Subject: Soft gripper for vegetable picking trials

Hello,

Our university robotics lab teaches and studies the picking of cabbages. We need a soft gripper with three fingers that bend along their whole length. Rigid jaws bruise the leaves and can't get between heads that lie close together. We expect to need two grippers a year.

It has to pick up heads 150 to 190 mm across and up to 3 kg, palm down, which is about 10 N on each finger. Going in, each finger should give way sideways, by at least 60 degrees over its length, to find the gaps. Once it grips, it must stay as it is under a 5 N sideways push at the tip. Closing from fully open should take no more than 3 seconds, about once a minute. If the power fails or someone presses the stop, the head must not drop.

The gripper goes on a six-axis arm with an ISO 9409-1-31.5-4-M5 flange (20 mm pilot, 5 mm dowel). The only service at the wrist is a 26-pin electrical socket, about 70 mm above the flange and 60 mm behind its axis. We can give the gripper 24 V and 74 W. The flange must be free to turn 90 degrees each way, and the empty gripper gets tipped to any angle.

The arm lifts 7 kg, so please stay under 3.5 kg. The shelves allow 420 mm from flange to fingertips and a 340 mm circle with the fingers hanging open.

We work indoors at 15 to 30 °C, with damp leaves. Tools are changed most days by one person, and the gripper must return to the same position. Students will do the repairs, so a damaged finger should come off without disturbing the other two.

Kind regards,
The robotics laboratory

# The design

## What the fingers must reach and carry

A 3 kg head weighs 29 N, so each finger carries 10 N. In the worst case that load acts near the hand's centre line, and the finger is held at its root.

I hang the three fingers 130 mm from the centre line, 120 degrees apart. Their inner faces then stand 109.5 mm out, so a 219 mm circle is free for a 190 mm head. The hinge line is 113 mm out, which makes the worst curling moment 10 N × 0.113 m = 1.1 N m.

## Oil, with the pump on the hand

The wrist offers electricity only, so the power source rides on the hand. Tendons could curl the fingers, but holding them sideways would need a second drive. Pressure in a rubber tube can do both jobs.

Air at 0.6 MPa in an 18 mm tube pushes with 153 N. Oil at 1.5 MPa pushes with 254 mm² × 1.5 = 382 N. At the hinge's offset of 16.65 mm that is 6.4 N m on a straight finger, against 2.5 for air. The stretched rubber takes most of this back as the finger curls. I estimate that 1.1 N m remains at 20 degrees and nothing at 25, so air is too weak for this tube.

One pump feeds all three fingers at one pressure, and they share the grip without separate control.

## A finger that yields, then locks

A plain moulded finger would bend sideways under load as easily as it does going in. I put the tube in a chain of links instead. Six hinges on the palm side let it curl, and four pivots square to them let it swing.

Each pivot has two plates with facing teeth and two rings round the tube. The rings' bores are 0.5 mm off-centre when the teeth are shut. The swelling tube tries to line them up and so presses the plates together, with an estimated 50 N.

Smooth friction faces would hold only 0.17 × 50 N × 8.45 mm = 0.07 N m. The side push asks for 5 N × 148.5 mm = 0.74 N m. With 20 teeth and 55 degree flanks, that moment tries to part the plates with about 42 N when oiled, which is under the 50 N. The price is that a locked pivot stands in steps of 18 degrees.

## Proportions of the chain

The links repeat every 31 mm and each hinge turns 25 degrees, except the first, which turns 10. That gives 135 degrees in all. At full curl each finger's links curve round a circle of about 132 mm, so a 150 mm head can be supported from below.

Nineteen thin rings on each tube stop it from ballooning, so the pressure lengthens it. Each end of the tube is squeezed between a ribbed stem of 13.5 mm and a seat of 17.8 mm. This takes the 4 mm wall down to 2.15 mm.

## Pump, motor and power

Full curl of three fingers takes 3 × 135 × 0.074 cm³, plus about 11 cm³ to fill the rings: 41 cm³. A gear pump of 0.82 cm³ a turn at 1,600 rpm, with 15% leakage, gives 18.6 cm³/s.

Friction aside, it needs 0.82 cm³ × 1.5 MPa / 2π = 0.20 N m. The motor gives 0.07 N m at 9,600 rpm. Through 18 and 108 teeth, at 95% efficiency, that becomes 0.40 N m, twice as much. A direct drive would need a motor with nearly three times the torque.

The pump gears run in wrapped bushes, which the pump's own oil keeps wet. The motor has its own bearings.

## Where the oil waits, and what a power cut does

A vented tank would draw air when the hand is tipped. I use a closed reservoir with a rubber sheet that bulges through a 48 mm opening. A dome 30 mm high holds about 41 cm³, and a dish under the sheet gives a reserve. A clear cover catches the oil if the sheet bursts.

The pump would leak backwards when it stops. A normally closed seat valve therefore shuts the oil into the fingers, and it is powered only while the pump turns. A ball on a 2 mm seat under 5.5 N relieves the pump at 1.75 MPa.

## From wrist to finger roots

The adapter has two layers. One stays on the arm. The other belongs to the hand and finds its place on a 44 mm spigot and a 5 mm dowel, with four M5 screws at the rim.

Below it, two side plates and two frame plates carry the manifold, with the hub under that. Three bolted arms, 76 mm long, reach out to the root blocks. A one-piece spider would need a large billet and longer drillings. Here each arm has one slanting 3.5 mm hole of about 77 mm, and there are no hoses to snag on leaves.

## Making two sets a year

Two hands a year don't justify moulds for the links. The root links and rings are printed in PLA. A finger blocked straight at full pressure puts an estimated 31 MPa into its plates, too much for PLA for long. The plates are therefore laser-melted from the aluminium alloy AlSi10Mg, which yields only above 200 MPa, with the pivot holes reamed afterwards. Greased aluminium on aluminium is usually put at a friction of about 0.3, above the 0.17 that the 42 N at the locks' teeth counts on. The parts that hold tube ends, or oil at working pressure, are 7075 aluminium, milled or turned, with straight drillings closed by plugs. The frame and the reservoir's base and ring are 6061.

The gears are case-hardened steel, hobbed and ground. The reservoir sheet needs a mould, for its dome and beaded rim, and its clear cover is formed over a tool. Motor, valve, sensors, tube, bushes and seals are bought.

## Wiring, assembly and repair

One wrapped 13 mm harness runs down the left side from the wrist socket, with a loop for the flange's turn. It carries the motor, encoder, valve and two pressure sensors. The leads of the reservoir's sensor cross from the right above the hub, behind the manifold's foot. A loop round the hub's underside would hang about 28 mm below it, where a head could press on them. The drive electronics stay in the cabinet.

The manifold is fitted out first, then hub, arms and root blocks, then pump and motor. Each finger is threaded onto its tube from the root outward. The frame and reservoir follow, and the circuit is evacuated, filled and bled.

A damaged finger comes off with its root block by four M3 screws. The pressure that the valve keeps in the fingers must be let off first. The circuit must then be refilled and bled. Two of the six screws between finger and block lie under the first link, so parting them means stripping the finger.

## Check against the brief

- **Head size, 150 to 190 mm:** met by geometry, with a 219 mm opening and fingers that can curve round 132 mm.
- **No bruising:** to be tested; the links that touch the leaves are hard aluminium and PLA.
- **3 kg payload:** missed. The estimated 1.1 N m at 20 degrees only equals the worst moment, and a hinge near its stop has less. Before release the tube must be of softer rubber, which takes back less. How soft has to be worked out with the arm's accelerations, and it may bulge more between the rings.
- **Sideways give, 60 degrees:** met by geometry, with 72 degrees at 18 a pivot, where the stops allow 36. The push that it takes to bend the limp tube is to be tested, and so is how fingertips 33 mm thick get between close heads.
- **5 N side push:** to be tested with the teeth meshed; 42 N against an estimated 50 N. Missed where a pivot shuts with its flat crests on each other: friction then holds about 0.07 N m of the 0.74, until they slip into a gap. Before release the crests must be bevelled to slide in by themselves, and the lock's lift worked out to suit.
- **Closing in 3 s:** 2.2 s by calculation; lag in the tubes is to be tested.
- **Once a minute:** met; the pump runs for about 5 s of each minute.
- **Grip without power:** provided by the valve; how long it holds is to be tested.
- **24 V, 74 W:** to be tested, with the starting peaks. Without its own friction the pump takes 35 W at the motor shaft, about 58 W electrical at 60% efficiency, and the valve 4 W.
- **Flange and socket:** met, with four M5 screws on 31.5 mm, a 19.98 mm pilot and a 5 mm dowel. The 26-pin plug is drawn with its cable end 68 mm above the flange, 58 mm behind its axis and 22 mm to the left; this place is to be checked on the arm.
- **90 degree turn:** the loop is laid out for 110 each way, to be tested on the arm.
- **Mass under 3.5 kg:** met. Adding up the pieces, cables and oil gives an estimate of about 3.1 kg, which is also the specification, to be weighed.
- **420 mm height:** met, 378 mm.
- **340 mm circle:** met, 303 mm over the block corners.
- **Any angle when empty:** met by the closed reservoir.
- **15 to 30 °C:** PLA softens only near 60 °C. But the tube loads the PLA root links and rings as long as the grip lasts, and their creep at 30 °C has to be worked out. Wear with damp leaves is to be tested.
- **Tool change:** the spigot, with 0.04 mm of play, and the dowel bring the hand back to its place, and there are four screws and one plug to undo. The harness hangs under one of the screws, so getting a key to it is to be tested.
- **Finger repair:** missed. The other two fingers stay bolted on, but they share the oil and must be refilled and bled too. Before release each arm must get a shut-off screw to keep their oil in. Its seat, and a seal that holds 1.5 MPa while it stands open, have to be worked out. It may be shut only after the pressure is let off, or the damaged finger keeps its own; one left shut would leave its finger limp.

There are two more weak spots. All three fingers share one pressure, and the controller can't tell when one of them is blocked. The head may then hang on two. It has to be worked out whether the pump's turns and the pressure together can show this, or each finger needs a sensor. The relief valve also sits on the pump's side of the holding valve, so it can't protect a locked finger from an outside overload. Before release a second relief valve, which also opens by hand, must lead from the fingers' side to the reservoir. Its place in the manifold and its setting have to be worked out, and a leaking seat would shorten the grip. Four changes are not in the model yet: the softer tube, the bevelled crests, the arms' shut-off screws and the second relief valve.

design.py (build123d, millimetres) builds the pieces and their assembly, and ends with product, the parts list, where each made piece names the folder of its shop programs. Its other words: bodies: what moves as one, the first standing still; joins: how the copies of a body hold; joints: a tree, each at 0 in the pose drawn; stops: copies that meet at the end of a range; couples: gears, screws, belts and cables; springs: their two ends; cables: drawn only; order: each copy with the way it comes from, and how far; show: about six seconds of the product at work; stands: false if it is held, hung or bolted down; mounted: what a wall, door or bench holds; bends: pressed aside as the other moves; part_of: the larger machine; yearly: how many are made in a year; spec: the ratings, loads, sizes and flows of such a product; drives: what moves each axis; tools: tool points with their payload; tolerances: datums, sizes and fits that matter, by piece. Part 1 of 3:

FILE: design.py
import math
from collections import namedtuple

from build123d import *


# ---- Layout. Heights are over the finger roots, the undersides of the root blocks.
ROOT_Z = 95.9  # the roots over the floor
AZIMUTH = {"front": 255, "right": 15, "left": 135}
ROOT_R = 130  # centre line to each tube
HUB_Z, HUB_H = 20, 21
RESERVOIR_Z = 82
PORT_Z = 72  # the pump's ports and middle
FLANGE_Z = 172  # underside of the adapter plate

CURL = {"front": (9, 23, 11, 17, 24, 22), "right": (8, 19, 24, 20, 18, 24), "left": (6, 18, 21, 24, 13, 8)}
TEETH_OVER = {"front": (2, 1, 1, 0), "right": (2, 1, 1, 0), "left": (2, 1, 1, -1)}  # sideways, in teeth of the lock

# ---- Finger. In its pieces z runs to the tip, y to the palm, and the tube lies on the z axis.
FINGER_L, UNITS = 193.5, 4
FIRST_HINGE, ROOT_LINK_L, PLATE_A_L, PLATE_B_L = 7.5, 23, 14.5, 16.5  # from each axis to the next
PITCH = PLATE_A_L + PLATE_B_L
ROOT_CURL, LINK_CURL = 10, 25  # from stop to stop
CURL_MAX = (ROOT_CURL, *[LINK_CURL] * (UNITS + 1))  # 135 in all
TUBE_D, TUBE_BORE = 18, 10
GRIP_BORE = TUBE_D - 0.2  # of the restraining rings, which stay where they are set, of the root link, and of root and fingertip, which squeeze the tube onto the ribs
RIB_D, RIB_GROOVE_D, RIB_GROOVE_W, RIB_GROOVES, STEM_L, STEM_NOSE_D, STEM_NOSE_L = 13.5, 10.2, 2, (0, 3.1), 7.5, 9.4, 1.5  # the stem in each end of the tube
COLLAR_D, COLLAR_T, NIPPLE_BORE = 22, 2, 3.5
PLUG_HEAD_D, PLUG_HEAD_T, PLUG_SHANK_D, PLUG_SHANK_L, PLUG_SCREW_L = 17, 1.3, 6, 8, 14
RING_D, RING_A_W, RING_B_W, THIN_RING_W, THIN_RING_RIM = 23, 7, 15.4, 2.4, 0.6
THIN_RINGS = (3, 4, 4, 4, 4)  # in the gaps after the root link and after each unit
PLATE_A_W, PLATE_W, KNUCKLE_W, LUG_W, LUG_L, SIDE_PLAY = 23, 20, 13, 26, 9.5, 0.4
ROOT_KNUCKLE_W, ROOT_LUG_W = 24, 36
PLATE_A_Y, PLATE_A_T, PLATE_GAP, PLATE_B_T = 12.8, 3.6, 0.2, 3.9
PLATE_B_Y = PLATE_A_Y + PLATE_A_T + PLATE_GAP
PALM_Y = PLATE_B_Y + PLATE_B_T
# With the teeth lifted out of each other, the two bores still leave the limp tube its 18.
LOCK_RING_BORE, LOCK_OFFSET, LOCK_GAP = 19.2, 0.5, 0.9  # the offset with the teeth seated, and the lift from there to the stop
LOCK_TEETH, LOCK_MESH, LOCK_FLANK, LOCK_R, LOCK_TIP_PLAY = 20, 0.7, 55, (7, 9.9), 0.1  # each crest is 0.59 wide at least
LOCK_STEP, LOCK_RECESS = 360 / LOCK_TEETH, (LOCK_MESH - PLATE_GAP) / 2 + LOCK_TIP_PLAY
SWING_R = PLATE_W / 2 + SIDE_PLAY  # what each plate leaves free round the pivot for the other
SIDE_MAX, SIDE_STOP = 2 * LOCK_STEP, 8.5  # the swing each way, and from the pivot to the step on which it ends
HINGE_Y, KNUCKLE_R = (PLATE_A_Y + PALM_Y) / 2, (PALM_Y - PLATE_A_Y) / 2
HEEL, FORK_DEPTH = KNUCKLE_R + 0.05, KNUCKLE_R + 0.3  # from a hinge to the face on which the finger stops straight, and to the fork's web
TAIL_FOOT, TAIL_L, LEDGE_L = 3.65, 6.1, 6.4  # from a hinge: the fork's tails, and the ledges on which they end the curl
BEAK_L, BEAK_ROOM = 7, 7.9  # from the first hinge: the root's beak, which ends its curl, and the notch for it
HINGE_PIN_D, HINGE_HOLE = 3, 3.1
PAD_W, PAD_Y, BOSS_D, BOSS_Y, BOSS_PLAY = 11, PLATE_A_Y - LOCK_GAP, 6.8, 13.3, 0.3  # ring A's seat for the pivot pin
PIVOT_HOLE, PIVOT_PLAY = 5, 0.05  # reamed in both plates, so that the pin takes the finger's pull before it wedges the teeth apart
PIVOT_D, PIVOT_HEAD_D, PIVOT_HEAD_T, PIVOT_HEAD_PLAY = PIVOT_HOLE - PIVOT_PLAY, 7.6, 1.4, 0.2
PIVOT_L = PALM_Y - BOSS_Y - PIVOT_HEAD_T
PIVOT_M, PIVOT_SCREW_L, INSERT_D, INSERT_L = 2.5, 10, 3.5, 3
ROOT_D, ROOT_H, ROOT_RIM = 39, 8, 0.5
ROOT_SCREW_R, ROOT_SCREW_SEAT, GRIP_LEAD = 13.5, 3, 1.2
TIP_L = FINGER_L - FIRST_HINGE - ROOT_LINK_L - UNITS * PITCH
TIP_W, TIP_METAL_L, TIP_LUG_L, TIP_CUP, TIP_SCREWS = 21, 28, 7, 16.5, (18.5, 24.5)
TIP_COVER_W, TIP_COVER_EDGE = 25, 13
TIP_NOSE = [(27, 12.5, 0), (34, 11.7, 2), (TIP_L, 8.5, 11)]  # z, radius of the back and its centre

# ---- Hub, arms and root blocks
HUB_AF, HUB_D, HUB_SCREW_R, HUB_SCREW_SEAT, HUB_FEED_R = 58, 65, 17, 13.5, 24.5
BLOCK_L, BLOCK_W, BLOCK_H, BLOCK_OUT = 45, 40, 20, 20
ARM_L = ROOT_R - (BLOCK_L - BLOCK_OUT) - HUB_AF / 2
ARM_H, ARM_WEB, ARM_FLANGE_W, ARM_FLANGE_T = 20, 12, 28, 4
ARM_SCREWS = [(y, z) for y in (-10, 10) for z in (-6, 6)]
ARM_SIDE_HOLES, ARM_SIDE_DROP = (14.5, 35.5, 56.5), 4
OIL_UP, DOWEL_DOWN, SPARE_DOWN = 5, 4, 6  # from the middle of an arm's flange
SEAT_D, SEAT_H = 6.2, 0.75  # recess for a 4 x 1 O-ring
EDGE, LEAD_IN = 0.5, 0.3

# ---- Manifold and frame
MANIFOLD_W, MANIFOLD_FRONT, MANIFOLD_BACK, MANIFOLD_H = 49, -33, -5, 55
FOOT_BACK, FOOT_H = 22, 7
PORT_X, GALLERY_Y = 9, -13  # the pump's ports, and the gallery on the reservoir's side
FEED_Y, FEED_Z, RISER_X, BLEED_Y = -24, 51, -13, -25  # the gallery on the fingers' side, its riser and its bleed screw
HOLD_AT, HOLD_M, HOLD_THREAD_L, HOLD_CHAMBER, HOLD_NOSE_D, HOLD_DEPTH = (12, -25), 10, 9, 27, 7, 34  # cavity of the holding valve
MANIFOLD_Z = HUB_Z + HUB_H
NECK_M, NECK_L, NECK_THREAD_L, NECK_BORE, NECK_SEAT_D, NECK_SEAT_H = 10, 10.5, 11.5, 4, 14.2, 1.15
VALVE_D, VALVE_SEAT_D, VALVE_DEPTH, BALL_D, VALVE_PLUG_L = 4.2, 2, 19, 3.5, 6
SPRING_D, SPRING_WIRE, SPRING_COILS, SPRING_PRELOAD = 3.6, 0.45, 11, 4.5  # 5.5 N with the plug home on its shoulder: opens at 1.75 MPa
SIDE_T, SIDE_Y, SIDE_BOTTOM, SIDE_REAR = 8, 33.5, 53, 26
SIDE_SCREWS, SIDE_DOWELS = [(-28, 58), (-10, 60), (-10, 69)], [(-29, 91), (-19, 58)]
SIDE_WINDOW, SIDE_LOWER_WINDOW, SIDE_PORT_D, SIDE_BLEED_D = (-20, 20, 110, 162), (2, 19, 62, 98), 17, 10
FRAME_W, FRAME_T, FRAME_BOTTOM, FRAME_LIP_T, FRAME_LIP_W, FRAME_LIP_SIDE = 70, 5, 112, 5, 38, 8
FRAME_SCREW_X, FRAME_SCREW_Z = MANIFOLD_W / 2 + SIDE_T / 2, (129, 150)
FRAME_EYE_X, FRAME_EYE_Z, FRAME_EYE_D = 12.5, 149, 10
ARCH_R, ARCH_Z = 24, 106
LIP_SCREW_X, LIP_SCREW_Y = (-17.5, 0, 17.5), 43
ADAPTER_D, ADAPTER_AF, ADAPTER_T = 108, 98, 6  # each of its two layers: the wrist plate stays on the carrier, and the adapter plate on the hand
ADAPTER_SIDE_X, ADAPTER_SCREW_Y, ADAPTER_SPARE_Y, ADAPTER_SPARE_X = 42, 22.5, 7.5, 26
ADAPTER_BORE, ADAPTER_DOWEL, SPIGOT_H, TENON_H, TENON_PLAY = 44, (0, 28), 2, 2, 0.1  # the pilot between the layers, and the tenon in the frame
WRIST_PCD, WRIST_PILOT_D, WRIST_PILOT_H, WRIST_DOWEL_D = 31.5, 19.98, 2, 5  # ISO 9409-1-31.5-4-M5

# ---- Reservoir. In its pieces z runs to the front.
RESERVOIR_D, RESERVOIR_OPEN, RESERVOIR_SCREW_R, RESERVOIR_SCREWS = 70, 48, 31, 8
BASE_BOSS_D, BASE_BOSS_L, BASE_T, BASE_DISH = 22, 6, 8, 5.5  # the sheet sinks into the dish for the last of the curl
DISH_GROOVE_L, DISH_GROOVE_W, DISH_GROOVE_H, DISH_GROOVE_TURNS = 46, 3, 1, (0, 90)  # a cross in the dish's floor keeps the outlet open under the sheet
CLAMP_T, CLAMP_SEAT, CLAMP_LIP = 6, 2.8, 1
SHEET_D, SHEET_T, SHEET_SEAT, DOME_H = 56, 1, 0.8, 12  # as moulded, the dome holds 11 cm3
BEAD_W, BEAD_H, BEAD_GROOVE_W, BEAD_GROOVE_H = 2, 2.8, 3, 2.25  # the rim's bead seals, and can't pass the gap in front of its groove
FILM_T, FILM_SKIRT, FILM_GRIP = 0.3, 11, 0.04
FILM_DOME_R, FILM_DOME_H = 27, 27  # room for the 41 cm3 that the sheet holds with the fingers limp
CLIP_T, CLIP_W, CLIP_GAP, EAR_T, EAR_TOP, EAR_SCREW = 2, 8, 9.6, 3.2, 57, 43

# ---- Pump and gearing, in whose pieces z runs to the rear
PUMP_W, PUMP_H, PUMP_CORNER = 42, 47.2, 4
PORT_COVER_T, CASE_T, SEAL_COVER_T = 9, 8, 15
PUMP_T = PORT_COVER_T + CASE_T + SEAL_COVER_T
PUMP_MODULE, PUMP_TEETH, PUMP_TIP_PLAY, PUMP_END_PLAY = 1, 16, 0.06, 0.07  # the tips clear with the journals at the side of their widest bushes
PUMP_CM3 = 0.82  # a turn; 15 in 100 of it leak back at full speed and pressure
PUMP_AXIS = PUMP_MODULE * PUMP_TEETH / 2  # middle to each shaft
PUMP_POCKET_R = PUMP_AXIS + PUMP_MODULE + PUMP_TIP_PLAY
PUMP_SCREWS = [(x, y) for x in (-16, 16) for y in (-18, 18)]
PUMP_DOWELS = [(-17.3, 5), (17.3, -3)]  # the plates go together one way only
PUMP_PORT_L, PUMP_PORT_W, GROOVE_R, GROOVE_W = 22, 5, 12.9, 1.5
TRAP_LAND, TRAP_W, TRAP_H, TRAP_R = 2.6, 4, 0.5, 1  # two pockets let out the oil that is trapped between the meshing teeth, and the land between them parts inlet from outlet
BUSH_D, BUSH_BORE, BUSH_OD, BUSH_L, BUSH_SUNK, BUSH_HOLE = 6, 6.02, 8, 6, 0.5, 7.2  # the bore as pressed in
SHAFT_D, JOURNAL_L, SHAFT_FLAT, SHAFT_OUT, SHOULDER_R = 5.985, 6.6, 2.5, 18.5, 0.5  # 6 f7
SEAL_OD, SEAL_W, SEAL_FLOOR, PUMP_PILOT_D, PUMP_PILOT_H = 16, 7, 8.5, 22, 2
DRAIN_AT, DRAIN_D = (4.3, PUMP_AXIS - 4.6), 1.5
MODULE, PINION_TEETH, WHEEL_TEETH, BACKLASH = 0.6, 18, 108, 0.05
GEAR_CENTRES = MODULE * (PINION_TEETH + WHEEL_TEETH) / 2
WHEEL_W, WHEEL_HUB_D, WHEEL_HUB_L, WHEEL_HOLE_R, WHEEL_HOLE_D, WHEEL_CLEAR = 5, 14, 6, 19, 13, 1.5
PINION_W, PINION_HUB_D, PINION_HUB_L, PINION_CLEAR = 6, 9, 5.5, 1
MOTOR_D, MOTOR_L, ENCODER_L, MOTOR_PILOT_D, MOTOR_SHAFT_D, MOTOR_FLAT, MOTOR_PCD = 40, 34, 10, 16, 4, 1.6, 28
PLATE_T, PLATE_R, PLATE_LOBE_R, PLATE_CORNER, PLATE_SEAT = 6, 36, 21, 7, 1.8
COVER_WALL, COVER_H, COVER_PINION_R, COVER_EAR_R, COVER_EAR_T = 1.8, 15.3, 9, 4, 3
COVER_SCREWS = [(-30, -30), (30, -30), (-13.5, 39.5), (13.5, 39.5)]

# ---- Harness
HARNESS_D, TIE_W, TIE_T, TIE_EYE_T, TIE_HOLE = 13, 2.5, 1, 1.5, 3.5
UPPER_TIE, LOWER_TIE = (-56, -25, FLANGE_Z - TIE_W / 2), (-40.5, -24.5, 137)
TIE_HOLE_Y, TIE_SCREW = -28.5, (-ADAPTER_SIDE_X, -ADAPTER_SPARE_Y)
RIBBON_CORES, RIBBON_PITCH = 10, 1.27
RIBBON_TIE, RIBBON_TIE_LOOP, RIBBON_TIE_TAIL = (50.5, -12.5, 116.5), (6, 14.5), 17

# ---- Threads and drilled holes
COARSE = {2: 0.4, 2.5: 0.45, 3: 0.5, 4: 0.7, 5: 0.8}
CLEAR = {2: 2.4, 2.5: 2.9, 3: 3.4, 4: 4.5, 5: 5.5}
X, Y, Z = Vector(1, 0, 0), Vector(0, 1, 0), Vector(0, 0, 1)
UP = (Align.CENTER, Align.CENTER, Align.MIN)
DOWN = (Align.CENTER, Align.CENTER, Align.MAX)
Drilling = namedtuple("Drilling", "at along d depth tap tap_depth pitch reamed lead", defaults=(0, 0, 0, False, 0))


def tapped(at, along, size, length, depth=None, pitch=None):
    """A thread of that length in a core hole, which is two pitches deeper unless its depth is given."""
    pitch = pitch or COARSE[size]
    return Drilling(at, along, round(size - pitch, 2), depth or length + 2 * pitch, size, length, pitch)


def reamed(at, along, d, depth):
    """A hole of H7, reamed or bored, with a lead-in."""
    return Drilling(at, along, d, depth, reamed=True, lead=LEAD_IN if d < 8 else EDGE)


def drill(holes):
    """Cuts the drillings out of the piece that is being built."""
    for hole in holes:
        with Locations(Plane(hole.at, z_dir=hole.along)):
            Cylinder(hole.d / 2, hole.depth, align=UP, mode=Mode.SUBTRACT)
            if hole.tap:
                Cylinder(hole.tap / 2, hole.tap_depth, align=UP, mode=Mode.SUBTRACT)
            if hole.lead:
                Cone(hole.d / 2 + hole.lead, hole.d / 2, hole.lead, align=UP, mode=Mode.SUBTRACT)


def polar(r, angle):
    return r * math.cos(math.radians(angle)), r * math.sin(math.radians(angle))


def turned(v, angle):
    return Vector(v).rotate(Axis.Z, angle)


def level(z):
    return Plane.XY.offset(z)


# =========================================================================== Frame
WRIST_SCREWS = [polar(WRIST_PCD / 2, 45 + 90 * k) for k in range(4)]
WRIST_DOWEL = polar(WRIST_PCD / 2, 90)
LIP_SCREWS = [(x, side * LIP_SCREW_Y) for side in (-1, 1) for x in LIP_SCREW_X]
ADAPTER_SCREWS = [(x * ADAPTER_SIDE_X, y * ADAPTER_SCREW_Y) for y in (-1, 1) for x in (-1, 1)]
SPARE_THREADS = [(side * x, y) for side in (-1, 1) for x, y in ((ADAPTER_SIDE_X, -ADAPTER_SPARE_Y), (ADAPTER_SIDE_X, ADAPTER_SPARE_Y), (ADAPTER_SPARE_X, 0))]
WRIST_RIM_HOLES = [*(tapped((*p, ADAPTER_T), -Z, 5, ADAPTER_T, ADAPTER_T) for p in ADAPTER_SCREWS + SPARE_THREADS), *(Drilling((*p, ADAPTER_T), -Z, CLEAR[4], ADAPTER_T) for p in LIP_SCREWS),
                   reamed((*ADAPTER_DOWEL, ADAPTER_T), -Z, WRIST_DOWEL_D - 0.02, ADAPTER_T)]
WRIST_HOLES = [*(Drilling((*p, ADAPTER_T), -Z, CLEAR[5], ADAPTER_T + SPIGOT_H) for p in WRIST_SCREWS), reamed((*WRIST_DOWEL, ADAPTER_T), -Z, WRIST_DOWEL_D - 0.02, ADAPTER_T + SPIGOT_H)]
ADAPTER_HOLES = [*(tapped((*p, ADAPTER_T), -Z, 4, ADAPTER_T, ADAPTER_T) for p in (*LIP_SCREWS, TIE_SCREW)), *(Drilling((*p, ADAPTER_T), -Z, CLEAR[5], ADAPTER_T) for p in ADAPTER_SCREWS)]
ADAPTER_SEAT, ADAPTER_DOWEL_HOLE = (reamed((*p, ADAPTER_T), -Z, d, ADAPTER_T + TENON_H) for p, d in (((0, 0), ADAPTER_BORE), (ADAPTER_DOWEL, WRIST_DOWEL_D)))
SPIGOT_D = ADAPTER_BORE - 0.04


def adapter_outline():
    with BuildSketch(mode=Mode.PRIVATE) as outline:
        Circle(ADAPTER_D / 2)
        Rectangle(ADAPTER_AF, ADAPTER_AF, mode=Mode.INTERSECT)
    return outline.sketch


def make_wrist_plate():
    """Bolted to the carrier's flange first. The hand is then offered up to its spigot and held by four screws at the rim."""
    with BuildPart() as plate:
        extrude(adapter_outline(), amount=ADAPTER_T)
        chamfer(plate.faces().sort_by(Axis.Z)[-1].edges(), EDGE)
        with Locations((0, 0, ADAPTER_T)):
            Cylinder(WRIST_PILOT_D / 2, WRIST_PILOT_H, align=UP)
        Cylinder(SPIGOT_D / 2, SPIGOT_H, align=DOWN)
        chamfer(plate.faces().sort_by(Axis.Z)[-1].edges() + plate.faces().sort_by(Axis.Z)[0].edges(), EDGE)
        drill(WRIST_RIM_HOLES + WRIST_HOLES)
    return plate.part


def make_adapter_plate():
    """It rests on the side plates, with its tenon between them and between the frame plates."""
    with BuildPart() as plate:
        extrude(adapter_outline(), amount=ADAPTER_T)
        chamfer(plate.faces().sort_by(Axis.Z)[0].edges(), EDGE)
        with BuildSketch():
            with Locations((0, SIDE_Y)):
                RectangleRounded(MANIFOLD_W - TENON_PLAY, 2 * SIDE_Y - TENON_PLAY, 2, align=(Align.CENTER, Align.MAX))
        extrude(amount=-TENON_H)
        chamfer(plate.faces().sort_by(Axis.Z)[0].edges(), EDGE)
        drill([*ADAPTER_HOLES, ADAPTER_SEAT, ADAPTER_DOWEL_HOLE])
    return plate.part


FRAME_H = FLANGE_Z - FRAME_BOTTOM
FRAME_LIP = ADAPTER_AF / 2 - SIDE_Y
FRAME_SCREWS = [(side * FRAME_SCREW_X, z - FLANGE_Z) for side in (-1, 1) for z in FRAME_SCREW_Z]
FRAME_HOLES = [Drilling((*p, FRAME_T), -Z, CLEAR[4], FRAME_T) for p in FRAME_SCREWS]
FRAME_EYES = [(side * FRAME_EYE_X, FRAME_EYE_Z - FLANGE_Z) for side in (-1, 1)]
LIP_OUTLINE = [(-FRAME_W / 2, 0), (-FRAME_W / 2, FRAME_LIP_SIDE), (-FRAME_LIP_W / 2, FRAME_LIP), (FRAME_LIP_W / 2, FRAME_LIP), (FRAME_W / 2, FRAME_LIP_SIDE), (FRAME_W / 2, 0)]
LIP_HOLES = [Drilling((x, 0, LIP_SCREW_Y - SIDE_Y), -Y, CLEAR[4], FRAME_LIP_T) for x in LIP_SCREW_X]


def make_frame_plate():
    """Its top edge lies on the x axis, and z points away from the body."""
    with BuildPart() as plate:
        with BuildSketch() as web:
            Rectangle(FRAME_W, FRAME_H, align=(Align.CENTER, Align.MAX))
            chamfer(web.vertices().group_by(Axis.Y)[0], 3)
            with Locations((0, ARCH_Z - FLANGE_Z)):
                Circle(ARCH_R, mode=Mode.SUBTRACT)
            with Locations(FRAME_EYES):
                Circle(FRAME_EYE_D / 2, mode=Mode.SUBTRACT)
        extrude(amount=FRAME_T)
        with BuildSketch(Plane.XZ):
            Polygon(*LIP_OUTLINE[::-1], align=None)
        extrude(amount=FRAME_LIP_T)
        drill(FRAME_HOLES + LIP_HOLES)
    return plate.part


SIDE_OUTLINE = [(-SIDE_Y, SIDE_BOTTOM), (SIDE_REAR, SIDE_BOTTOM), (SIDE_REAR, FRAME_BOTTOM - 3), (SIDE_Y, FRAME_BOTTOM + 4.5), (SIDE_Y, FLANGE_Z), (-SIDE_Y, FLANGE_Z)]
SIDE_HOLES = [*(Drilling((*p, SIDE_T), -Z, CLEAR[4], SIDE_T) for p in SIDE_SCREWS), *(reamed((*p, SIDE_T), -Z, 3, SIDE_T) for p in SIDE_DOWELS), Drilling((TIE_HOLE_Y, LOWER_TIE[2], SIDE_T), -Z, TIE_HOLE, SIDE_T)]
SIDE_PORTS = [Drilling((y, RESERVOIR_Z, SIDE_T), -Z, d, SIDE_T) for y, d in ((GALLERY_Y, SIDE_PORT_D), (BLEED_Y, SIDE_BLEED_D))]
SIDE_EDGE_HOLES = [tapped((side * SIDE_Y, z, SIDE_T / 2), -side * X, 4, 8.5) for side in (-1, 1) for z in FRAME_SCREW_Z]
WINDOW_R = 6


def make_side_plate():
    """x runs to the rear and y up."""
    with BuildPart() as plate:
        with BuildSketch() as outline:
            Polygon(*SIDE_OUTLINE, align=None)
            fillet(outline.vertices().sort_by_distance(SIDE_OUTLINE[2])[0], WINDOW_R)
            for x0, x1, y0, y1 in (SIDE_WINDOW, SIDE_LOWER_WINDOW):
                with Locations(((x0 + x1) / 2, (y0 + y1) / 2)):
                    RectangleRounded(x1 - x0, y1 - y0, WINDOW_R, mode=Mode.SUBTRACT)
        extrude(amount=SIDE_T)
        drill(SIDE_PORTS + SIDE_HOLES + SIDE_EDGE_HOLES)
    return plate.part


# =========================================================================== Oil ways
HUB_TURN = AZIMUTH["right"]
HUB_SCREWS = [polar(HUB_SCREW_R, a) for a in (30, 90, 210, 270)]
HUB_DOWELS = [polar(HUB_SCREW_R, a) for a in (150, 330)]
HUB_FEED = polar(HUB_FEED_R, AZIMUTH["front"] - HUB_TURN)  # over the drilling to the front arm
GALLERY_H, PORT_H, FEED_H = (z - MANIFOLD_Z for z in (RESERVOIR_Z, PORT_Z, FEED_Z))
VALVE_CONE = (VALVE_D - VALVE_SEAT_D) / 2 / math.tan(math.radians(59))
HOLD_TOP, RISER_TOP = (*HOLD_AT, MANIFOLD_H), (RISER_X, FEED_Y, MANIFOLD_H)
MANIFOLD_HOLES = {
    "back": [*(tapped((x, MANIFOLD_BACK, PORT_H + z), -Y, 4, 7.5) for x, z in PUMP_SCREWS),
             *(Drilling((side * PORT_X, MANIFOLD_BACK, PORT_H), -Y, 3.5, MANIFOLD_BACK - y) for side, y in ((-1, GALLERY_Y), (1, HOLD_AT[1] + 1)))],
    "front": [tapped((0, MANIFOLD_FRONT, GALLERY_H), Y, NECK_M, NECK_THREAD_L, pitch=1), Drilling((0, MANIFOLD_FRONT, GALLERY_H), Y, NECK_BORE, GALLERY_Y - MANIFOLD_FRONT)],
    "bottom": [*(tapped(turned(p, HUB_TURN), Z, 4, 7.6) for p in HUB_SCREWS[2:]), *(reamed(turned(p, HUB_TURN), Z, 3, 5) for p in HUB_DOWELS), Drilling(turned(HUB_FEED, HUB_TURN), Z, 3, FEED_H)],
    "foot": [tapped(turned(p, HUB_TURN), Z, 4, FOOT_H, FOOT_H) for p in HUB_SCREWS[:2]],
    "top": [tapped((-PORT_X, GALLERY_Y, MANIFOLD_H), -Z, 5, VALVE_PLUG_L + 1.5, MANIFOLD_H - PORT_H + 2.5), tapped((PORT_X, GALLERY_Y, MANIFOLD_H), -Z, 5, VALVE_PLUG_L + 1.5, VALVE_DEPTH),
            Drilling((PORT_X, GALLERY_Y, MANIFOLD_H), -Z, VALVE_SEAT_D, MANIFOLD_H - PORT_H),
            tapped(HOLD_TOP, -Z, HOLD_M, HOLD_THREAD_L, HOLD_CHAMBER, 1), Drilling(HOLD_TOP, -Z, HOLD_NOSE_D, HOLD_DEPTH, reamed=True), Drilling(HOLD_TOP, -Z, 4, MANIFOLD_H - FEED_H + 2),
            tapped(RISER_TOP, -Z, 8, 8.5, 10, 1), Drilling(RISER_TOP, -Z, 4, MANIFOLD_H - FEED_H + 2)],
    "sides": [hole for side in (-1, 1) for hole in (
        tapped((side * MANIFOLD_W / 2, GALLERY_Y, GALLERY_H), -side * X, 8, 8.5, 10, 1), Drilling((side * MANIFOLD_W / 2, GALLERY_Y, GALLERY_H), -side * X, 4, MANIFOLD_W / 2),
        *(tapped((side * MANIFOLD_W / 2, y, z - MANIFOLD_Z), -side * X, 4, 7.1) for y, z in SIDE_SCREWS), *(reamed((side * MANIFOLD_W / 2, y, z - MANIFOLD_Z), -side * X, 3, 5) for y, z in SIDE_DOWELS))]
    + [tapped((MANIFOLD_W / 2, FEED_Y, FEED_H), -X, 4, 6.5, MANIFOLD_W / 2 - RISER_X), tapped((-MANIFOLD_W / 2, BLEED_Y, GALLERY_H), X, 5, VALVE_PLUG_L + 1.5, MANIFOLD_W / 2 + RISER_X)]}
NECK_SEAT = Drilling((0, MANIFOLD_FRONT, GALLERY_H), Y, NECK_SEAT_D, NECK_SEAT_H)


def make_manifold():
    """The upper gallery joins reservoir, fill coupling and pump inlet. The pump's outlet passes under the relief valve to the holding valve.
    The lower gallery joins that valve's nose, the way down to the hub, and the riser to the bleed screw and the fingers' sensor."""
    with BuildPart() as manifold:
        with BuildSketch(Plane.YZ):
            Polygon((MANIFOLD_FRONT, 0), (FOOT_BACK, 0), (FOOT_BACK, FOOT_H), (MANIFOLD_BACK, FOOT_H), (MANIFOLD_BACK, MANIFOLD_H), (MANIFOLD_FRONT, MANIFOLD_H), align=None)
        extrude(amount=MANIFOLD_W / 2, both=True)
        for holes in MANIFOLD_HOLES.values():
            drill(holes)
        drill([NECK_SEAT])
        with Locations((PORT_X, GALLERY_Y, MANIFOLD_H - VALVE_DEPTH)):  # the relief valve's seat
            Cone(VALVE_SEAT_D / 2, VALVE_D / 2, VALVE_CONE, align=DOWN, mode=Mode.SUBTRACT)
        for d, depth in ((HOLD_M - 1, HOLD_CHAMBER), (HOLD_NOSE_D, HOLD_DEPTH)):  # the cavity's steps; the upper leads the valve's nose in
            with Locations((*HOLD_AT, MANIFOLD_H - depth)):
                Cone(0, d / 2, 0.3 * d, align=DOWN, mode=Mode.SUBTRACT)
    return manifold.part


def arm_face_holes(middle, inward):
    """Four threads and a dowel hole for an arm's flange."""
    across = Z.cross(inward)
    return [*(tapped(middle + across * y + Z * z, inward, 3, 6.75, 7.6) for y, z in ARM_SCREWS), reamed(middle - Z * DOWEL_DOWN, inward, 3, 5)]


HUB_OIL_Z, OIL_D = ARM_H / 2 + OIL_UP, 3.3
HUB_SIDE_HOLES = [hole for out in (turned(X, 120 * k) for k in range(3)) for hole in (
    *arm_face_holes(out * HUB_AF / 2 + Z * ARM_H / 2, -out), Drilling(out * HUB_AF / 2 + Z * HUB_OIL_Z, -out, OIL_D, HUB_AF / 2),
    tapped(-out * HUB_AF / 2 + Z * HUB_OIL_Z, out, 4, 6.5, HUB_AF / 2), tapped(-out * HUB_AF / 2 + Z * (ARM_H / 2 - SPARE_DOWN), out, 4, 6))]
HUB_TOP_HOLES = [*(Drilling((*p, HUB_H), -Z, CLEAR[4], HUB_H) for p in HUB_SCREWS), *(reamed((*p, HUB_H), -Z, 3, 5) for p in HUB_DOWELS), Drilling((*HUB_FEED, HUB_H), -Z, 3, HUB_H - HUB_OIL_Z)]
HUB_RING_SEAT = Drilling((*HUB_FEED, HUB_H), -Z, SEAT_D, SEAT_H)
HUB_HEAD_SEATS = [Drilling((*p, 0), Z, 8, HUB_H - HUB_SCREW_SEAT) for p in HUB_SCREWS]


def make_hub():
    """Its underside, with the seats for the screw heads, is the palm."""
    with BuildPart() as hub:
        with BuildSketch():
            RegularPolygon(HUB_AF / 2, 6, major_radius=False, rotation=30)
            Circle(HUB_D / 2, mode=Mode.INTERSECT)
        extrude(amount=HUB_H)
        drill([*HUB_TOP_HOLES, HUB_RING_SEAT, *HUB_HEAD_SEATS, *HUB_SIDE_HOLES])
    return hub.part


ARM_DROP = HUB_Z + ARM_H / 2 - BLOCK_H / 2
ARM_ENDS = [(0, 0, X), (ARM_L, -ARM_DROP, -X)]  # x and z of each flange's middle, and the way into it
ARM_LINE = [(0, 0), (ARM_FLANGE_T, 0), (ARM_L - ARM_FLANGE_T, -ARM_DROP), (ARM_L, -ARM_DROP)]
ARM_OUTLINE = [(x, z - ARM_H / 2) for x, z in ARM_LINE] + [(x, z + ARM_H / 2) for x, z in ARM_LINE[::-1]]
ARM_SIDE_AT = [(x, -ARM_DROP * (x - ARM_FLANGE_T) / (ARM_L - 2 * ARM_FLANGE_T) - ARM_SIDE_DROP) for x in ARM_SIDE_HOLES]
ARM_OIL_ENDS = [Vector(SEAT_H, 0, OIL_UP), Vector(ARM_L - SEAT_H, 0, OIL_UP - ARM_DROP)]
ARM_OIL_WAY, ARM_OIL_D = ARM_OIL_ENDS[1] - ARM_OIL_ENDS[0], 3.5
ARM_WEB_HOLES = [tapped((x, ARM_WEB / 2, z), -Y, 3, ARM_WEB, ARM_WEB) for x, z in ARM_SIDE_AT]
ARM_END_HOLES = [[*(Drilling((x, y, z + up), inward, CLEAR[3], ARM_FLANGE_T) for y, up in ARM_SCREWS), reamed((x, 0, z - DOWEL_DOWN), inward, 3, 5)] for x, z, inward in ARM_ENDS]
ARM_RING_SEATS = [Drilling((x, 0, z + OIL_UP), inward, SEAT_D, SEAT_H) for x, z, inward in ARM_ENDS]


def make_arm():
    """x runs outward from the middle of the flange on the hub."""
    with BuildPart() as arm:
        with BuildSketch(Plane.XZ):
            Polygon(*ARM_OUTLINE, align=None)
        extrude(amount=ARM_WEB / 2, both=True)
        for x, z, inward in ARM_ENDS:
            with Locations(Vector(x, 0, z) + inward * ARM_FLANGE_T / 2):
                Box(ARM_FLANGE_T, ARM_FLANGE_W, ARM_H)
        drill([*ARM_END_HOLES[0], *ARM_END_HOLES[1], *ARM_RING_SEATS, *ARM_WEB_HOLES])
        drill([Drilling(ARM_OIL_ENDS[0] - ARM_OIL_WAY.normalized(), ARM_OIL_WAY, ARM_OIL_D, ARM_OIL_WAY.length + 2)])
    return arm.part


ROOT_SCREWS = [polar(ROOT_SCREW_R, 60 * k) for k in range(6)]  # as the finger's pieces have them
BLOCK_SCREWS = [(-y, -x) for x, y in ROOT_SCREWS]
BLOCK_IN, BLOCK_OIL_Z = BLOCK_L - BLOCK_OUT, BLOCK_H / 2 + OIL_UP
BLOCK_ARM_HOLES = [*arm_face_holes(Vector(-BLOCK_IN, 0, BLOCK_H / 2), X), Drilling((-BLOCK_IN, 0, BLOCK_OIL_Z), X, OIL_D, BLOCK_IN)]
BLOCK_PLUG_HOLE = tapped((BLOCK_OUT, 0, BLOCK_OIL_Z), -X, 4, 6.5, BLOCK_OUT)
BLOCK_CORE_HOLES = [Drilling((*p, BLOCK_H), -Z, 2.05, BLOCK_H, lead=EDGE) for p in BLOCK_SCREWS]
BLOCK_ROOT_HOLES = [*(tapped((*p, 0), Z, 2.5, 7.7) for p in BLOCK_SCREWS), Drilling((0, 0, COLLAR_T), Z, NIPPLE_BORE, BLOCK_OIL_Z - COLLAR_T)]
BLOCK_SEAT, BLOCK_RING_SEAT = Drilling((0, 0, 0), Z, COLLAR_D + 0.1, COLLAR_T, lead=LEAD_IN), Drilling((0, 0, COLLAR_T), Z, SEAT_D, SEAT_H)


def make_root_block():
    """x runs outward, and the tube hangs from the origin."""
    with BuildPart() as block:
        with Locations((BLOCK_OUT - BLOCK_L / 2, 0)):
            Box(BLOCK_L, BLOCK_W, BLOCK_H, align=UP)
        chamfer(block.faces().sort_by(Axis.Z)[-1].edges(), EDGE)
        drill([BLOCK_SEAT, BLOCK_RING_SEAT, *BLOCK_CORE_HOLES, *BLOCK_ROOT_HOLES, *BLOCK_ARM_HOLES, BLOCK_PLUG_HOLE])
    return block.part


# =========================================================================== Finger
def hinge_hole(z, width=LUG_W):
    return Drilling((-width / 2, HINGE_Y, z), X, HINGE_HOLE, width)


def knuckle(z):
    """A link's end with its hinge at z: a round knuckle between two shoulders. The next fork's heels stop on their faces, and its tails on their ledges."""
    with BuildPart(mode=Mode.PRIVATE) as end:
        with BuildSketch(Plane.YZ):
            with Locations((HINGE_Y, z)):
                Circle(KNUCKLE_R)
                Rectangle(2 * KNUCKLE_R, LEDGE_L, align=(Align.CENTER, Align.MAX))
        extrude(amount=KNUCKLE_W / 2, both=True)
        with Locations((0, HINGE_Y, z - LEDGE_L)):
            Box(PLATE_W, KNUCKLE_R, LEDGE_L - HEEL, align=(Align.CENTER, Align.MAX, Align.MIN))
    return end.part


def lugs(z, length):
    """The fork that takes the knuckle before it, with its hinge at z. Each lug has a square heel on the tube's side and a tail on the palm's."""
    with BuildPart(mode=Mode.PRIVATE) as fork:
        with BuildSketch(Plane.YZ):
            with Locations((HINGE_Y, z - KNUCKLE_R)):
                Rectangle(2 * KNUCKLE_R, KNUCKLE_R + length, align=(Align.CENTER, Align.MIN))
            with Locations(Location((HINGE_Y, z), LINK_CURL)):
                Rectangle(2 * KNUCKLE_R, TAIL_L, align=(Align.MIN, Align.MAX))
                with Locations((0, -TAIL_FOOT)):
                    Rectangle(KNUCKLE_R, TAIL_L, align=Align.MAX, mode=Mode.SUBTRACT)
            with Locations((PALM_Y, z)):
                Rectangle(PITCH, PITCH, align=(Align.MIN, Align.CENTER), mode=Mode.SUBTRACT)
        extrude(amount=LUG_W / 2, both=True)
        Box(KNUCKLE_W + 2 * SIDE_PLAY, 4 * PALM_Y, 4 * PITCH, mode=Mode.SUBTRACT)
    return fork.part


def lock_teeth(way, phase):
    """A ring of flat-topped teeth round the pivot. They point toward the palm, or with way -1 toward the tube."""
    middle, crest, foot = PLATE_B_Y - PLATE_GAP / 2, LOCK_MESH / 2, -LOCK_MESH / 2 - LOCK_TIP_PLAY

    def section(r):
        half = lambda h: r * math.tan(math.radians(LOCK_STEP / 4)) - h / math.tan(math.radians(LOCK_FLANK)) - 0.01
        return Wire.make_polygon([(side * half(h), middle + way * h, r) for side, h in ((-1, foot), (1, foot), (1, crest), (-1, crest))])
    tooth = Solid.make_loft([section(r) for r in LOCK_R], ruled=True)
    return [tooth.rotate(Axis.Y, (k + phase) * LOCK_STEP) for k in range(LOCK_TEETH)]


def palm_plane(y):
    """Sketches on it show x across and the finger's length upward; they extrude toward the tube."""
    return Plane.XZ.offset(-y)


def lock_recess(y):
    """The ring on a plate's face in which its teeth stand."""
    with BuildSketch(palm_plane(y), mode=Mode.PRIVATE) as recess:
        Circle(SWING_R)
        Circle(LOCK_R[0] - SIDE_PLAY, mode=Mode.SUBTRACT)
    return recess.sketch


def bore_edges(ring):
    return ring.edges().filter_by(GeomType.CIRCLE).filter_by(lambda e: e.radius < RING_D / 2 - 1)


def make_root_link():
    """The first link has no sideways pivot: ring and plate are one piece. Its first hinge lies at z = 0."""
    with BuildPart() as link:
        with BuildSketch(level(HEEL)):
            Circle(RING_D / 2)
            Rectangle(RING_D, PLATE_A_Y, align=(Align.CENTER, Align.MIN))
            Circle(GRIP_BORE / 2, mode=Mode.SUBTRACT)
        extrude(amount=ROOT_LINK_L - 2 * HEEL)
        chamfer(bore_edges(link), LEAD_IN)
        with BuildSketch(palm_plane(PALM_Y)):
            with BuildLine():
                Polyline((0, 0), (ROOT_LUG_W / 2, 0), (ROOT_LUG_W / 2, LUG_L), (PLATE_W / 2, ROOT_LINK_L - LEDGE_L), (0, ROOT_LINK_L - LEDGE_L))
                mirror(about=Plane.YZ)
            make_face()
        extrude(amount=2 * KNUCKLE_R, dir=-Y)
        with Locations((0, HINGE_Y, 0)):
            Cylinder(KNUCKLE_R, ROOT_LUG_W, rotation=(0, 90, 0))
        with BuildSketch(Plane.YZ):  # the fork's gap, and the slope that meets the root's beak
            slope = lambda z: (HINGE_Y - z * math.tan(math.radians(ROOT_CURL)), z)
            Polygon((PLATE_A_Y, -HEEL), (PALM_Y, -HEEL), (PALM_Y, BEAK_ROOM), slope(BEAK_ROOM), slope(HEEL), (PLATE_A_Y, HEEL), align=None)
        extrude(amount=ROOT_KNUCKLE_W / 2 + SIDE_PLAY, both=True, mode=Mode.SUBTRACT)
        add(knuckle(ROOT_LINK_L))
        drill(ROOT_LINK_HOLES)
    return link.part


ROOT_LINK_HOLES = [hinge_hole(0, ROOT_LUG_W), hinge_hole(ROOT_LINK_L, KNUCKLE_W)]
PLATE_A_HOLES = [hinge_hole(-PLATE_A_L), Drilling((0, PLATE_A_Y, 0), Y, PIVOT_HOLE, PLATE_A_T, reamed=True)]
PLATE_A_SEAT = Drilling((0, PLATE_A_Y, 0), Y, BOSS_D + 2 * BOSS_PLAY, BOSS_Y - PAD_Y + 0.1)
PLATE_B_HOLES = [hinge_hole(PLATE_B_L, KNUCKLE_W), Drilling((0, PALM_Y, 0), -Y, PIVOT_HOLE, PLATE_B_T, reamed=True)]
PLATE_B_SEAT = Drilling((0, PALM_Y, 0), -Y, PIVOT_HEAD_D + PIVOT_HEAD_PLAY, PIVOT_HEAD_T)


def make_plate_a():
    """The inner plate: a fork for the hinge before it, a round nose, and shoulders that end the sideways swing."""
    near, wing, reach, nose = FORK_DEPTH - PLATE_A_L, LUG_L - PLATE_A_L, SIDE_STOP - 0.05, PLATE_W / 2
    corner = (reach - PLATE_A_W / 2 * math.sin(math.radians(SIDE_MAX))) / math.cos(math.radians(SIDE_MAX))
    crown = polar(nose, math.degrees(math.asin(reach / nose)) - SIDE_MAX)
    with BuildPart() as plate:
        with BuildSketch(palm_plane(PLATE_A_Y + PLATE_A_T)):
            with BuildLine():
                Polyline((0, near), (LUG_W / 2, near), (LUG_W / 2, wing), (PLATE_A_W / 2, wing + LUG_W - PLATE_A_W), (PLATE_A_W / 2, corner), crown)
                RadiusArc(crown, (0, nose), -nose)
                mirror(about=Plane.YZ)
            make_face()
        extrude(amount=PLATE_A_T, dir=-Y)
        add(lugs(-PLATE_A_L, LUG_L))
        with BuildSketch(palm_plane(PALM_Y)):  # room for plate B between the lugs
            Circle(SWING_R)
        extrude(amount=PLATE_B_T + PLATE_GAP, dir=-Y, mode=Mode.SUBTRACT)
        extrude(lock_recess(PLATE_A_Y + PLATE_A_T), amount=LOCK_RECESS, dir=-Y, mode=Mode.SUBTRACT)
        add(lock_teeth(1, 0))
        drill([*PLATE_A_HOLES, PLATE_A_SEAT])
    return plate.part


def make_plate_b():
    """The outer plate: round about the pivot, with a step for plate A's shoulders and the knuckle of the next hinge."""
    with BuildPart() as plate:
        with BuildSketch(palm_plane(PALM_Y)):
            Circle(PLATE_W / 2)
            Rectangle(PLATE_W, PLATE_B_L - LEDGE_L, align=(Align.CENTER, Align.MIN))
        extrude(amount=PLATE_B_T, dir=-Y)
        with Locations((0, PLATE_A_Y, SIDE_STOP)):
            Box(PLATE_W, PLATE_A_T + PLATE_GAP, PLATE_B_L - LEDGE_L - SIDE_STOP, align=(Align.CENTER, Align.MIN, Align.MIN))
        add(knuckle(PLATE_B_L))
        extrude(lock_recess(PLATE_A_Y), amount=PLATE_A_T + PLATE_GAP + LOCK_RECESS, dir=Y, mode=Mode.SUBTRACT)
        add(lock_teeth(-1, 0.5))
        drill([*PLATE_B_HOLES, PLATE_B_SEAT])
    return plate.part


def make_ring_a():
    """Fixed to the pivot pin, by which it draws plate B toward the tube. Its pad ends the lock's lift on plate A."""
    with BuildPart() as ring:
        with BuildSketch():
            Rectangle(PAD_W, PAD_Y, align=(Align.CENTER, Align.MIN))
            with Locations((0, LOCK_OFFSET / 2)):
                Circle(RING_D / 2 - 0.05)
                Circle(LOCK_RING_BORE / 2, mode=Mode.SUBTRACT)
        extrude(amount=RING_A_W / 2, both=True)
        chamfer(bore_edges(ring), LEAD_IN)
        with BuildSketch(palm_plane(BOSS_Y)):
            Circle(BOSS_D / 2)
        extrude(amount=BOSS_Y - PAD_Y, dir=-Y)
        drill([Drilling((0, BOSS_Y, 0), -Y, INSERT_D, INSERT_L + 1)])
    return ring.part


def make_ring_b():
    """Two hoops on one foot, astride ring A: the swelling tube presses the foot on plate A."""
    with BuildPart() as ring:
        with BuildSketch():
            with Locations((0, -LOCK_OFFSET / 2)):
                Circle(RING_D / 2)
                Rectangle(RING_D, PLATE_A_Y + LOCK_OFFSET / 2, align=(Align.CENTER, Align.MIN))
                Circle(LOCK_RING_BORE / 2, mode=Mode.SUBTRACT)
        extrude(amount=RING_B_W / 2, both=True)
        chamfer(bore_edges(ring), LEAD_IN)
        with BuildSketch():  # the cradle in which ring A shifts
            with Locations((0, LOCK_OFFSET / 2 + LOCK_GAP)):
                Circle(RING_D / 2 + BOSS_PLAY)
            Rectangle(PAD_W + 2 * BOSS_PLAY, RING_D * 2)
            with Locations((0, 7.5)):
                Rectangle(RING_D + 2, RING_D, align=(Align.CENTER, Align.MAX))
        extrude(amount=RING_A_W / 2 + SIDE_PLAY, both=True, mode=Mode.SUBTRACT)
    return ring.part


def make_restraining_ring():
    """It grips the tube. Its chamfered rim lets it lean on its neighbours in a sideways bend."""
    with BuildPart() as ring:
        Cylinder(RING_D / 2, THIN_RING_W)
        chamfer(ring.edges().filter_by(GeomType.CIRCLE), THIN_RING_RIM)
        Cylinder(GRIP_BORE / 2, THIN_RING_W, mode=Mode.SUBTRACT)
        chamfer(bore_edges(ring), LEAD_IN)
    return ring.part


PIVOT_BORE, PIVOT_COUNTERSINK = 2.7, 2.24 * PIVOT_M  # for ISO 10642


def make_pivot_pin():
    """A hollow pin with a head. Its screw draws the end at z = 0 onto ring A's insert, and leaves both plates free."""
    with BuildPart() as pin:
        Cylinder(PIVOT_D / 2, PIVOT_L, align=UP)
        with Locations((0, 0, PIVOT_L)):
            Cylinder(PIVOT_HEAD_D / 2, PIVOT_HEAD_T, align=UP)
        chamfer(pin.edges().group_by(Axis.Z)[0], LEAD_IN)
        with Locations((0, 0, PIVOT_L + PIVOT_HEAD_T)):
            CounterSinkHole(PIVOT_BORE / 2, PIVOT_COUNTERSINK / 2, counter_sink_angle=90)
    return pin.part


CLIP_GROOVE_D, CLIP_GROOVE_W, CLIP_PLAY, PIN_END = 1.9, 0.6, 0.25, 1.8  # grooves for DIN 6799, size 1.9


def grooved_pin(grip):
    """A pin with a groove on each side of a fork of that width; its middle lies at the origin."""
    with BuildPart(mode=Mode.PRIVATE) as pin:
        Cylinder(HINGE_PIN_D / 2, grip + 2 * (CLIP_PLAY + PIN_END))
        chamfer(pin.edges().filter_by(GeomType.CIRCLE), LEAD_IN)
        with BuildSketch(level(grip / 2 + CLIP_PLAY), level(-grip / 2 - CLIP_PLAY - CLIP_GROOVE_W)):
            Circle(HINGE_PIN_D)
            Circle(CLIP_GROOVE_D / 2, mode=Mode.SUBTRACT)
        extrude(amount=CLIP_GROOVE_W, mode=Mode.SUBTRACT)
    return pin.part


def make_hinge_pin():
    with BuildPart() as pin:
        add(grooved_pin(LUG_W))
    return pin.part


def make_root_pin():
    with BuildPart() as pin:
        add(grooved_pin(ROOT_LUG_W))
    return pin.part


ROOT_BORE, ROOT_MOUTH = Drilling((0, 0, ROOT_H), -Z, GRIP_BORE, ROOT_H, lead=LEAD_IN), Drilling((0, 0, 0), Z, GRIP_BORE, ROOT_H, lead=GRIP_LEAD)
ROOT_HINGE, ROOT_HEEL = hinge_hole(FIRST_HINGE, ROOT_KNUCKLE_W), FIRST_HINGE + KNUCKLE_R
ROOT_HEAD_SEATS = [Drilling((*p, ROOT_HEEL), -Z, 5, ROOT_HEEL - ROOT_SCREW_SEAT) for p in ROOT_SCREWS]
ROOT_HOLES = [Drilling((*p, ROOT_SCREW_SEAT), -Z, CLEAR[2.5], ROOT_SCREW_SEAT) for p in ROOT_SCREWS]


def make_finger_root():
    """A cone that clamps the nipple's collar and squeezes the tube onto its ribs. The root link stops straight on its heel, and curled under its beak."""
    with BuildPart() as root:
        Cylinder(ROOT_D / 2, ROOT_RIM, align=UP)
        with Locations((0, 0, ROOT_RIM)):
            Cone(ROOT_D / 2, ROOT_D / 2 - (ROOT_H - ROOT_RIM), ROOT_H - ROOT_RIM, align=UP)
        for y0, y1, height in ((0, PLATE_A_Y, ROOT_H), (PLATE_A_Y, HINGE_Y, ROOT_HEEL), (HINGE_Y, PALM_Y, FIRST_HINGE + BEAK_L)):
            with Locations((0, y0)):
                Box(ROOT_KNUCKLE_W, y1 - y0, height, align=(Align.CENTER, Align.MIN, Align.MIN))
        drill([ROOT_BORE, ROOT_MOUTH, ROOT_HINGE, *ROOT_HEAD_SEATS, *ROOT_HOLES])
    return root.part


TIP_FACE = RING_B_W / 2
TIP_HOLES = [hinge_hole(0), Drilling((0, 0, TIP_METAL_L), -Z, CLEAR[3], TIP_METAL_L - TIP_CUP - PLUG_SHANK_L), *(tapped((0, -TIP_W / 2, z), Y, 2, 5) for z in TIP_SCREWS)]
TIP_SEAT, TIP_SOCKET = Drilling((0, 0, TIP_FACE), Z, GRIP_BORE, TIP_CUP - TIP_FACE, lead=GRIP_LEAD), Drilling((0, 0, TIP_CUP), Z, PLUG_SHANK_D + 0.5, PLUG_SHANK_L + 0.5)


def make_fingertip():
    """The cup that squeezes the tube onto its plug and takes its thrust, with the last fork. The hinge lies at z = 0."""
    with BuildPart() as tip:
        with BuildSketch(level(TIP_FACE)):
            Circle(TIP_W / 2)
            Rectangle(TIP_W, PALM_Y, align=(Align.CENTER, Align.MIN))
        extrude(amount=TIP_METAL_L - TIP_FACE)
        with Locations((0, HINGE_Y, FORK_DEPTH)):
            Box(LUG_W, 2 * KNUCKLE_R, TIP_LUG_L - FORK_DEPTH, align=UP)
            Box(TIP_W, 2 * KNUCKLE_R, TIP_FACE - FORK_DEPTH, align=UP)
        add(lugs(0, TIP_LUG_L))
        drill([TIP_SEAT, TIP_SOCKET, *TIP_HOLES])
    return tip.part


TIP_SCREW_SUNK = 0.3


def tip_section(z, r, centre):
    """Round at the back, flat on the palm."""
    with BuildSketch(level(z), mode=Mode.PRIVATE) as section:
        with BuildLine():
            ThreePointArc((-r, centre), (0, centre - r), (r, centre))
            Polyline((r, centre), (TIP_COVER_W / 2, PALM_Y), (-TIP_COVER_W / 2, PALM_Y), (-r, centre))
        make_face()
    return section.sketch

def make_tip_cover():
    """A white shell over the fingertip; its rounded nose leads the finger into gaps."""
    with BuildPart() as cover:
        extrude(tip_section(*TIP_NOSE[0]), amount=TIP_NOSE[0][0] - TIP_FACE, dir=-Z)
        loft([tip_section(*station) for station in TIP_NOSE])
        with BuildSketch():
            Circle(TIP_W / 2 + 0.2)
            Rectangle(TIP_W + 0.4, PALM_Y, align=(Align.CENTER, Align.MIN))
            with Locations((0, TIP_COVER_EDGE)):
                Rectangle(TIP_COVER_W + 2, PALM_Y, align=(Align.CENTER, Align.MIN))
        extrude(amount=TIP_METAL_L, mode=Mode.SUBTRACT)
        drill([Drilling((0, 0, TIP_METAL_L), Z, 6.2, 3.4)])  # for the head of the plug's screw
        for z in TIP_SCREWS:
            with Locations(Plane((0, TIP_SCREW_SUNK - TIP_COVER_W / 2, z), z_dir=-Y)):
                CounterSinkHole(CLEAR[2] / 2, 2.25, 3, 90)
    return cover.part


def ribbed_stem():
    """What goes into the tube, whose end lies at z = 0."""
    with BuildPart(mode=Mode.PRIVATE) as stem:
        Cylinder(RIB_D / 2, STEM_L - STEM_NOSE_L, align=UP)
        with Locations((0, 0, STEM_L - STEM_NOSE_L)):
            Cone(RIB_D / 2, STEM_NOSE_D / 2, STEM_NOSE_L, align=UP)
        with BuildSketch(*map(level, RIB_GROOVES)):
            Circle(RIB_D)
            Circle(RIB_GROOVE_D / 2, mode=Mode.SUBTRACT)
        extrude(amount=RIB_GROOVE_W, mode=Mode.SUBTRACT)
    return stem.part


def make_tube_nipple():
    """Its collar lies on an O-ring in the root block, under the finger root"""
    with BuildPart() as nipple:
        Cylinder(COLLAR_D / 2, COLLAR_T, align=DOWN)
        chamfer(nipple.edges().group_by(Axis.Z)[0], LEAD_IN)
        add(ribbed_stem())
        drill([Drilling((0, 0, STEM_L), -Z, NIPPLE_BORE, STEM_L + COLLAR_T)])
    return nipple.part


PLUG_END = -PLUG_HEAD_T - PLUG_SHANK_L
PLUG_THREAD = tapped((0, 0, PLUG_END), Z, 3, 11.5)


def make_tube_plug():
    """Closes the tube's far end. A screw in its shank draws both into the fingertip's cup"""
    with BuildPart() as plug:
        Cylinder(PLUG_SHANK_D / 2, -PLUG_END, align=DOWN)
        chamfer(plug.edges().group_by(Axis.Z)[0], EDGE)
        Cylinder(PLUG_HEAD_D / 2, PLUG_HEAD_T, align=DOWN)
        add(ribbed_stem())
        drill([PLUG_THREAD])
    return plug.part


# The chain of one finger, in the coordinates of its root.
# Its tube is one length of 169, drawn at its resting section as a stretch before and after each pivot, and swollen into ring A as a short one at the pivot
TUBE_KINK, LOCK_FACE = 1, RING_B_W / 2
LEANING_FACE = LOCK_FACE / math.cos(math.radians(SIDE_MAX / 2))
GAPS = list(zip([-HEEL, *[LEANING_FACE - PLATE_B_L] * UNITS], [*[PLATE_A_L - LEANING_FACE] * UNITS, TIP_FACE]))  # from its hinge to the two ends of each gap
Chain = namedtuple("Chain", "hinges knuckles plates_a plates_b groups tip rings stations")


def ring_turns(gap, curl, teeth, packed=None):
    """For each restraining ring of a gap: its turn about the middle of the hinge, and its place on the straight tube.
    The rings share the curl and the lock rings' lean evenly; packed gives them all one share of the curl instead."""
    (start, end), count, side = GAPS[gap], THIN_RINGS[gap], [0, *(LOCK_STEP * n / 2 for n in teeth), 0]
    first, last, sin = side[gap], -side[gap + 1], lambda angle: math.sin(math.radians(angle))
    for k in range(1, count + 1):
        share = k / (count + 1)
        z, lean = start + share * (end - start + THIN_RING_W) - THIN_RING_W / 2, first + share * (last - first)
        bow = LOCK_FACE * ((1 - share) * sin(first) - share * sin(last)) + (end - start) * share * (1 - share) * sin(first - last) / 2
        roll = math.degrees(math.asin((bow - z * sin(lean)) / HINGE_Y))
        yield Rot(-curl[gap + 1] * (share if packed is None else packed), lean, roll), Pos(0, -HINGE_Y, z) * Rot(0, 0, -roll)


def chain(curl, teeth):
    side = [LOCK_STEP * count for count in teeth]
    pin, plates_a, plates_b, groups = Pos(0, HINGE_Y, 0), [], [], []
    bend = lambda k: pin * Rot(-curl[k], 0, 0) * pin.inverse()
    hinges = [Pos(0, 0, FIRST_HINGE) * bend(0)]
    knuckles = [hinges[0] * Pos(0, 0, ROOT_LINK_L)]
    for k in range(UNITS):
        hinges.append(knuckles[k] * bend(k + 1))
        plates_a.append(hinges[-1] * Pos(0, 0, PLATE_A_L))
        groups.append(plates_a[k] * Rot(0, -side[k] / 2, 0))  # the lock rings float at half the angle
        plates_b.append(plates_a[k] * Rot(0, -side[k], 0))
        knuckles.append(plates_b[k] * Pos(0, 0, PLATE_B_L))
    hinges.append(knuckles[-1] * bend(UNITS + 1))
    tip, face = hinges[-1], Pos(0, 0, LOCK_FACE)
    rings = [[place * pin * turn * ring for turn, ring in ring_turns(gap, curl, teeth)] for gap, place in enumerate(knuckles)]
    starts = [[Pos(0, 0, 0), Pos(0, 0, ROOT_H), *(hinges[0] * Pos(0, 0, z) for z in (HEEL, ROOT_LINK_L - HEEL))], *([group * Pos(0, 0, TUBE_KINK / 2), group * face] for group in groups)]
    ends = [*([group * face.inverse(), group * Pos(0, 0, -TUBE_KINK / 2)] for group in groups), [tip * face, tip * Pos(0, 0, TIP_CUP - PLUG_HEAD_T)]]
    return Chain(hinges, knuckles, plates_a, plates_b, groups, tip, rings, [start + middle + end for start, middle, end in zip(starts, rings, ends)])


CHAINS = {finger: chain(CURL[finger], TEETH_OVER[finger]) for finger in AZIMUTH}


def make_tube(finger, k):
    """The stretch of a finger's one tube that bends and lengthens in gap k; the first begins in the root."""
    stations = CHAINS[finger].stations[k]
    with BuildPart() as tube:
        for d, mode in ((TUBE_D, Mode.ADD), (TUBE_BORE, Mode.SUBTRACT)):
            add(Solid.make_loft([Wire.make_circle(d / 2, Plane(place)) for place in stations], ruled=True), mode=mode)
    return tube.part


# =========================================================================== Reservoir
RESERVOIR_CIRCLE = [polar(RESERVOIR_SCREW_R, (k + 0.5) * 360 / RESERVOIR_SCREWS) for k in range(RESERVOIR_SCREWS)]
BASE_FACE = BASE_BOSS_L + BASE_T
BASE_HOLES = [tapped((*p, BASE_FACE), -Z, 3, BASE_T, BASE_T) for p in RESERVOIR_CIRCLE]
CLAMP_HOLES = [Drilling((*p, CLAMP_T), -Z, CLEAR[3], CLAMP_T) for p in RESERVOIR_CIRCLE]
CLAMP_HEAD_SEATS = [Drilling((*p, CLAMP_T), -Z, 6, CLAMP_T - CLAMP_SEAT) for p in RESERVOIR_CIRCLE]
NECK_RELIEF_D, NECK_RELIEF_W, NECK_CHAMFER, SHEET_SEAT_D = 8.5, 1.6, 0.7, SHEET_D - BEAD_W + BEAD_GROOVE_W
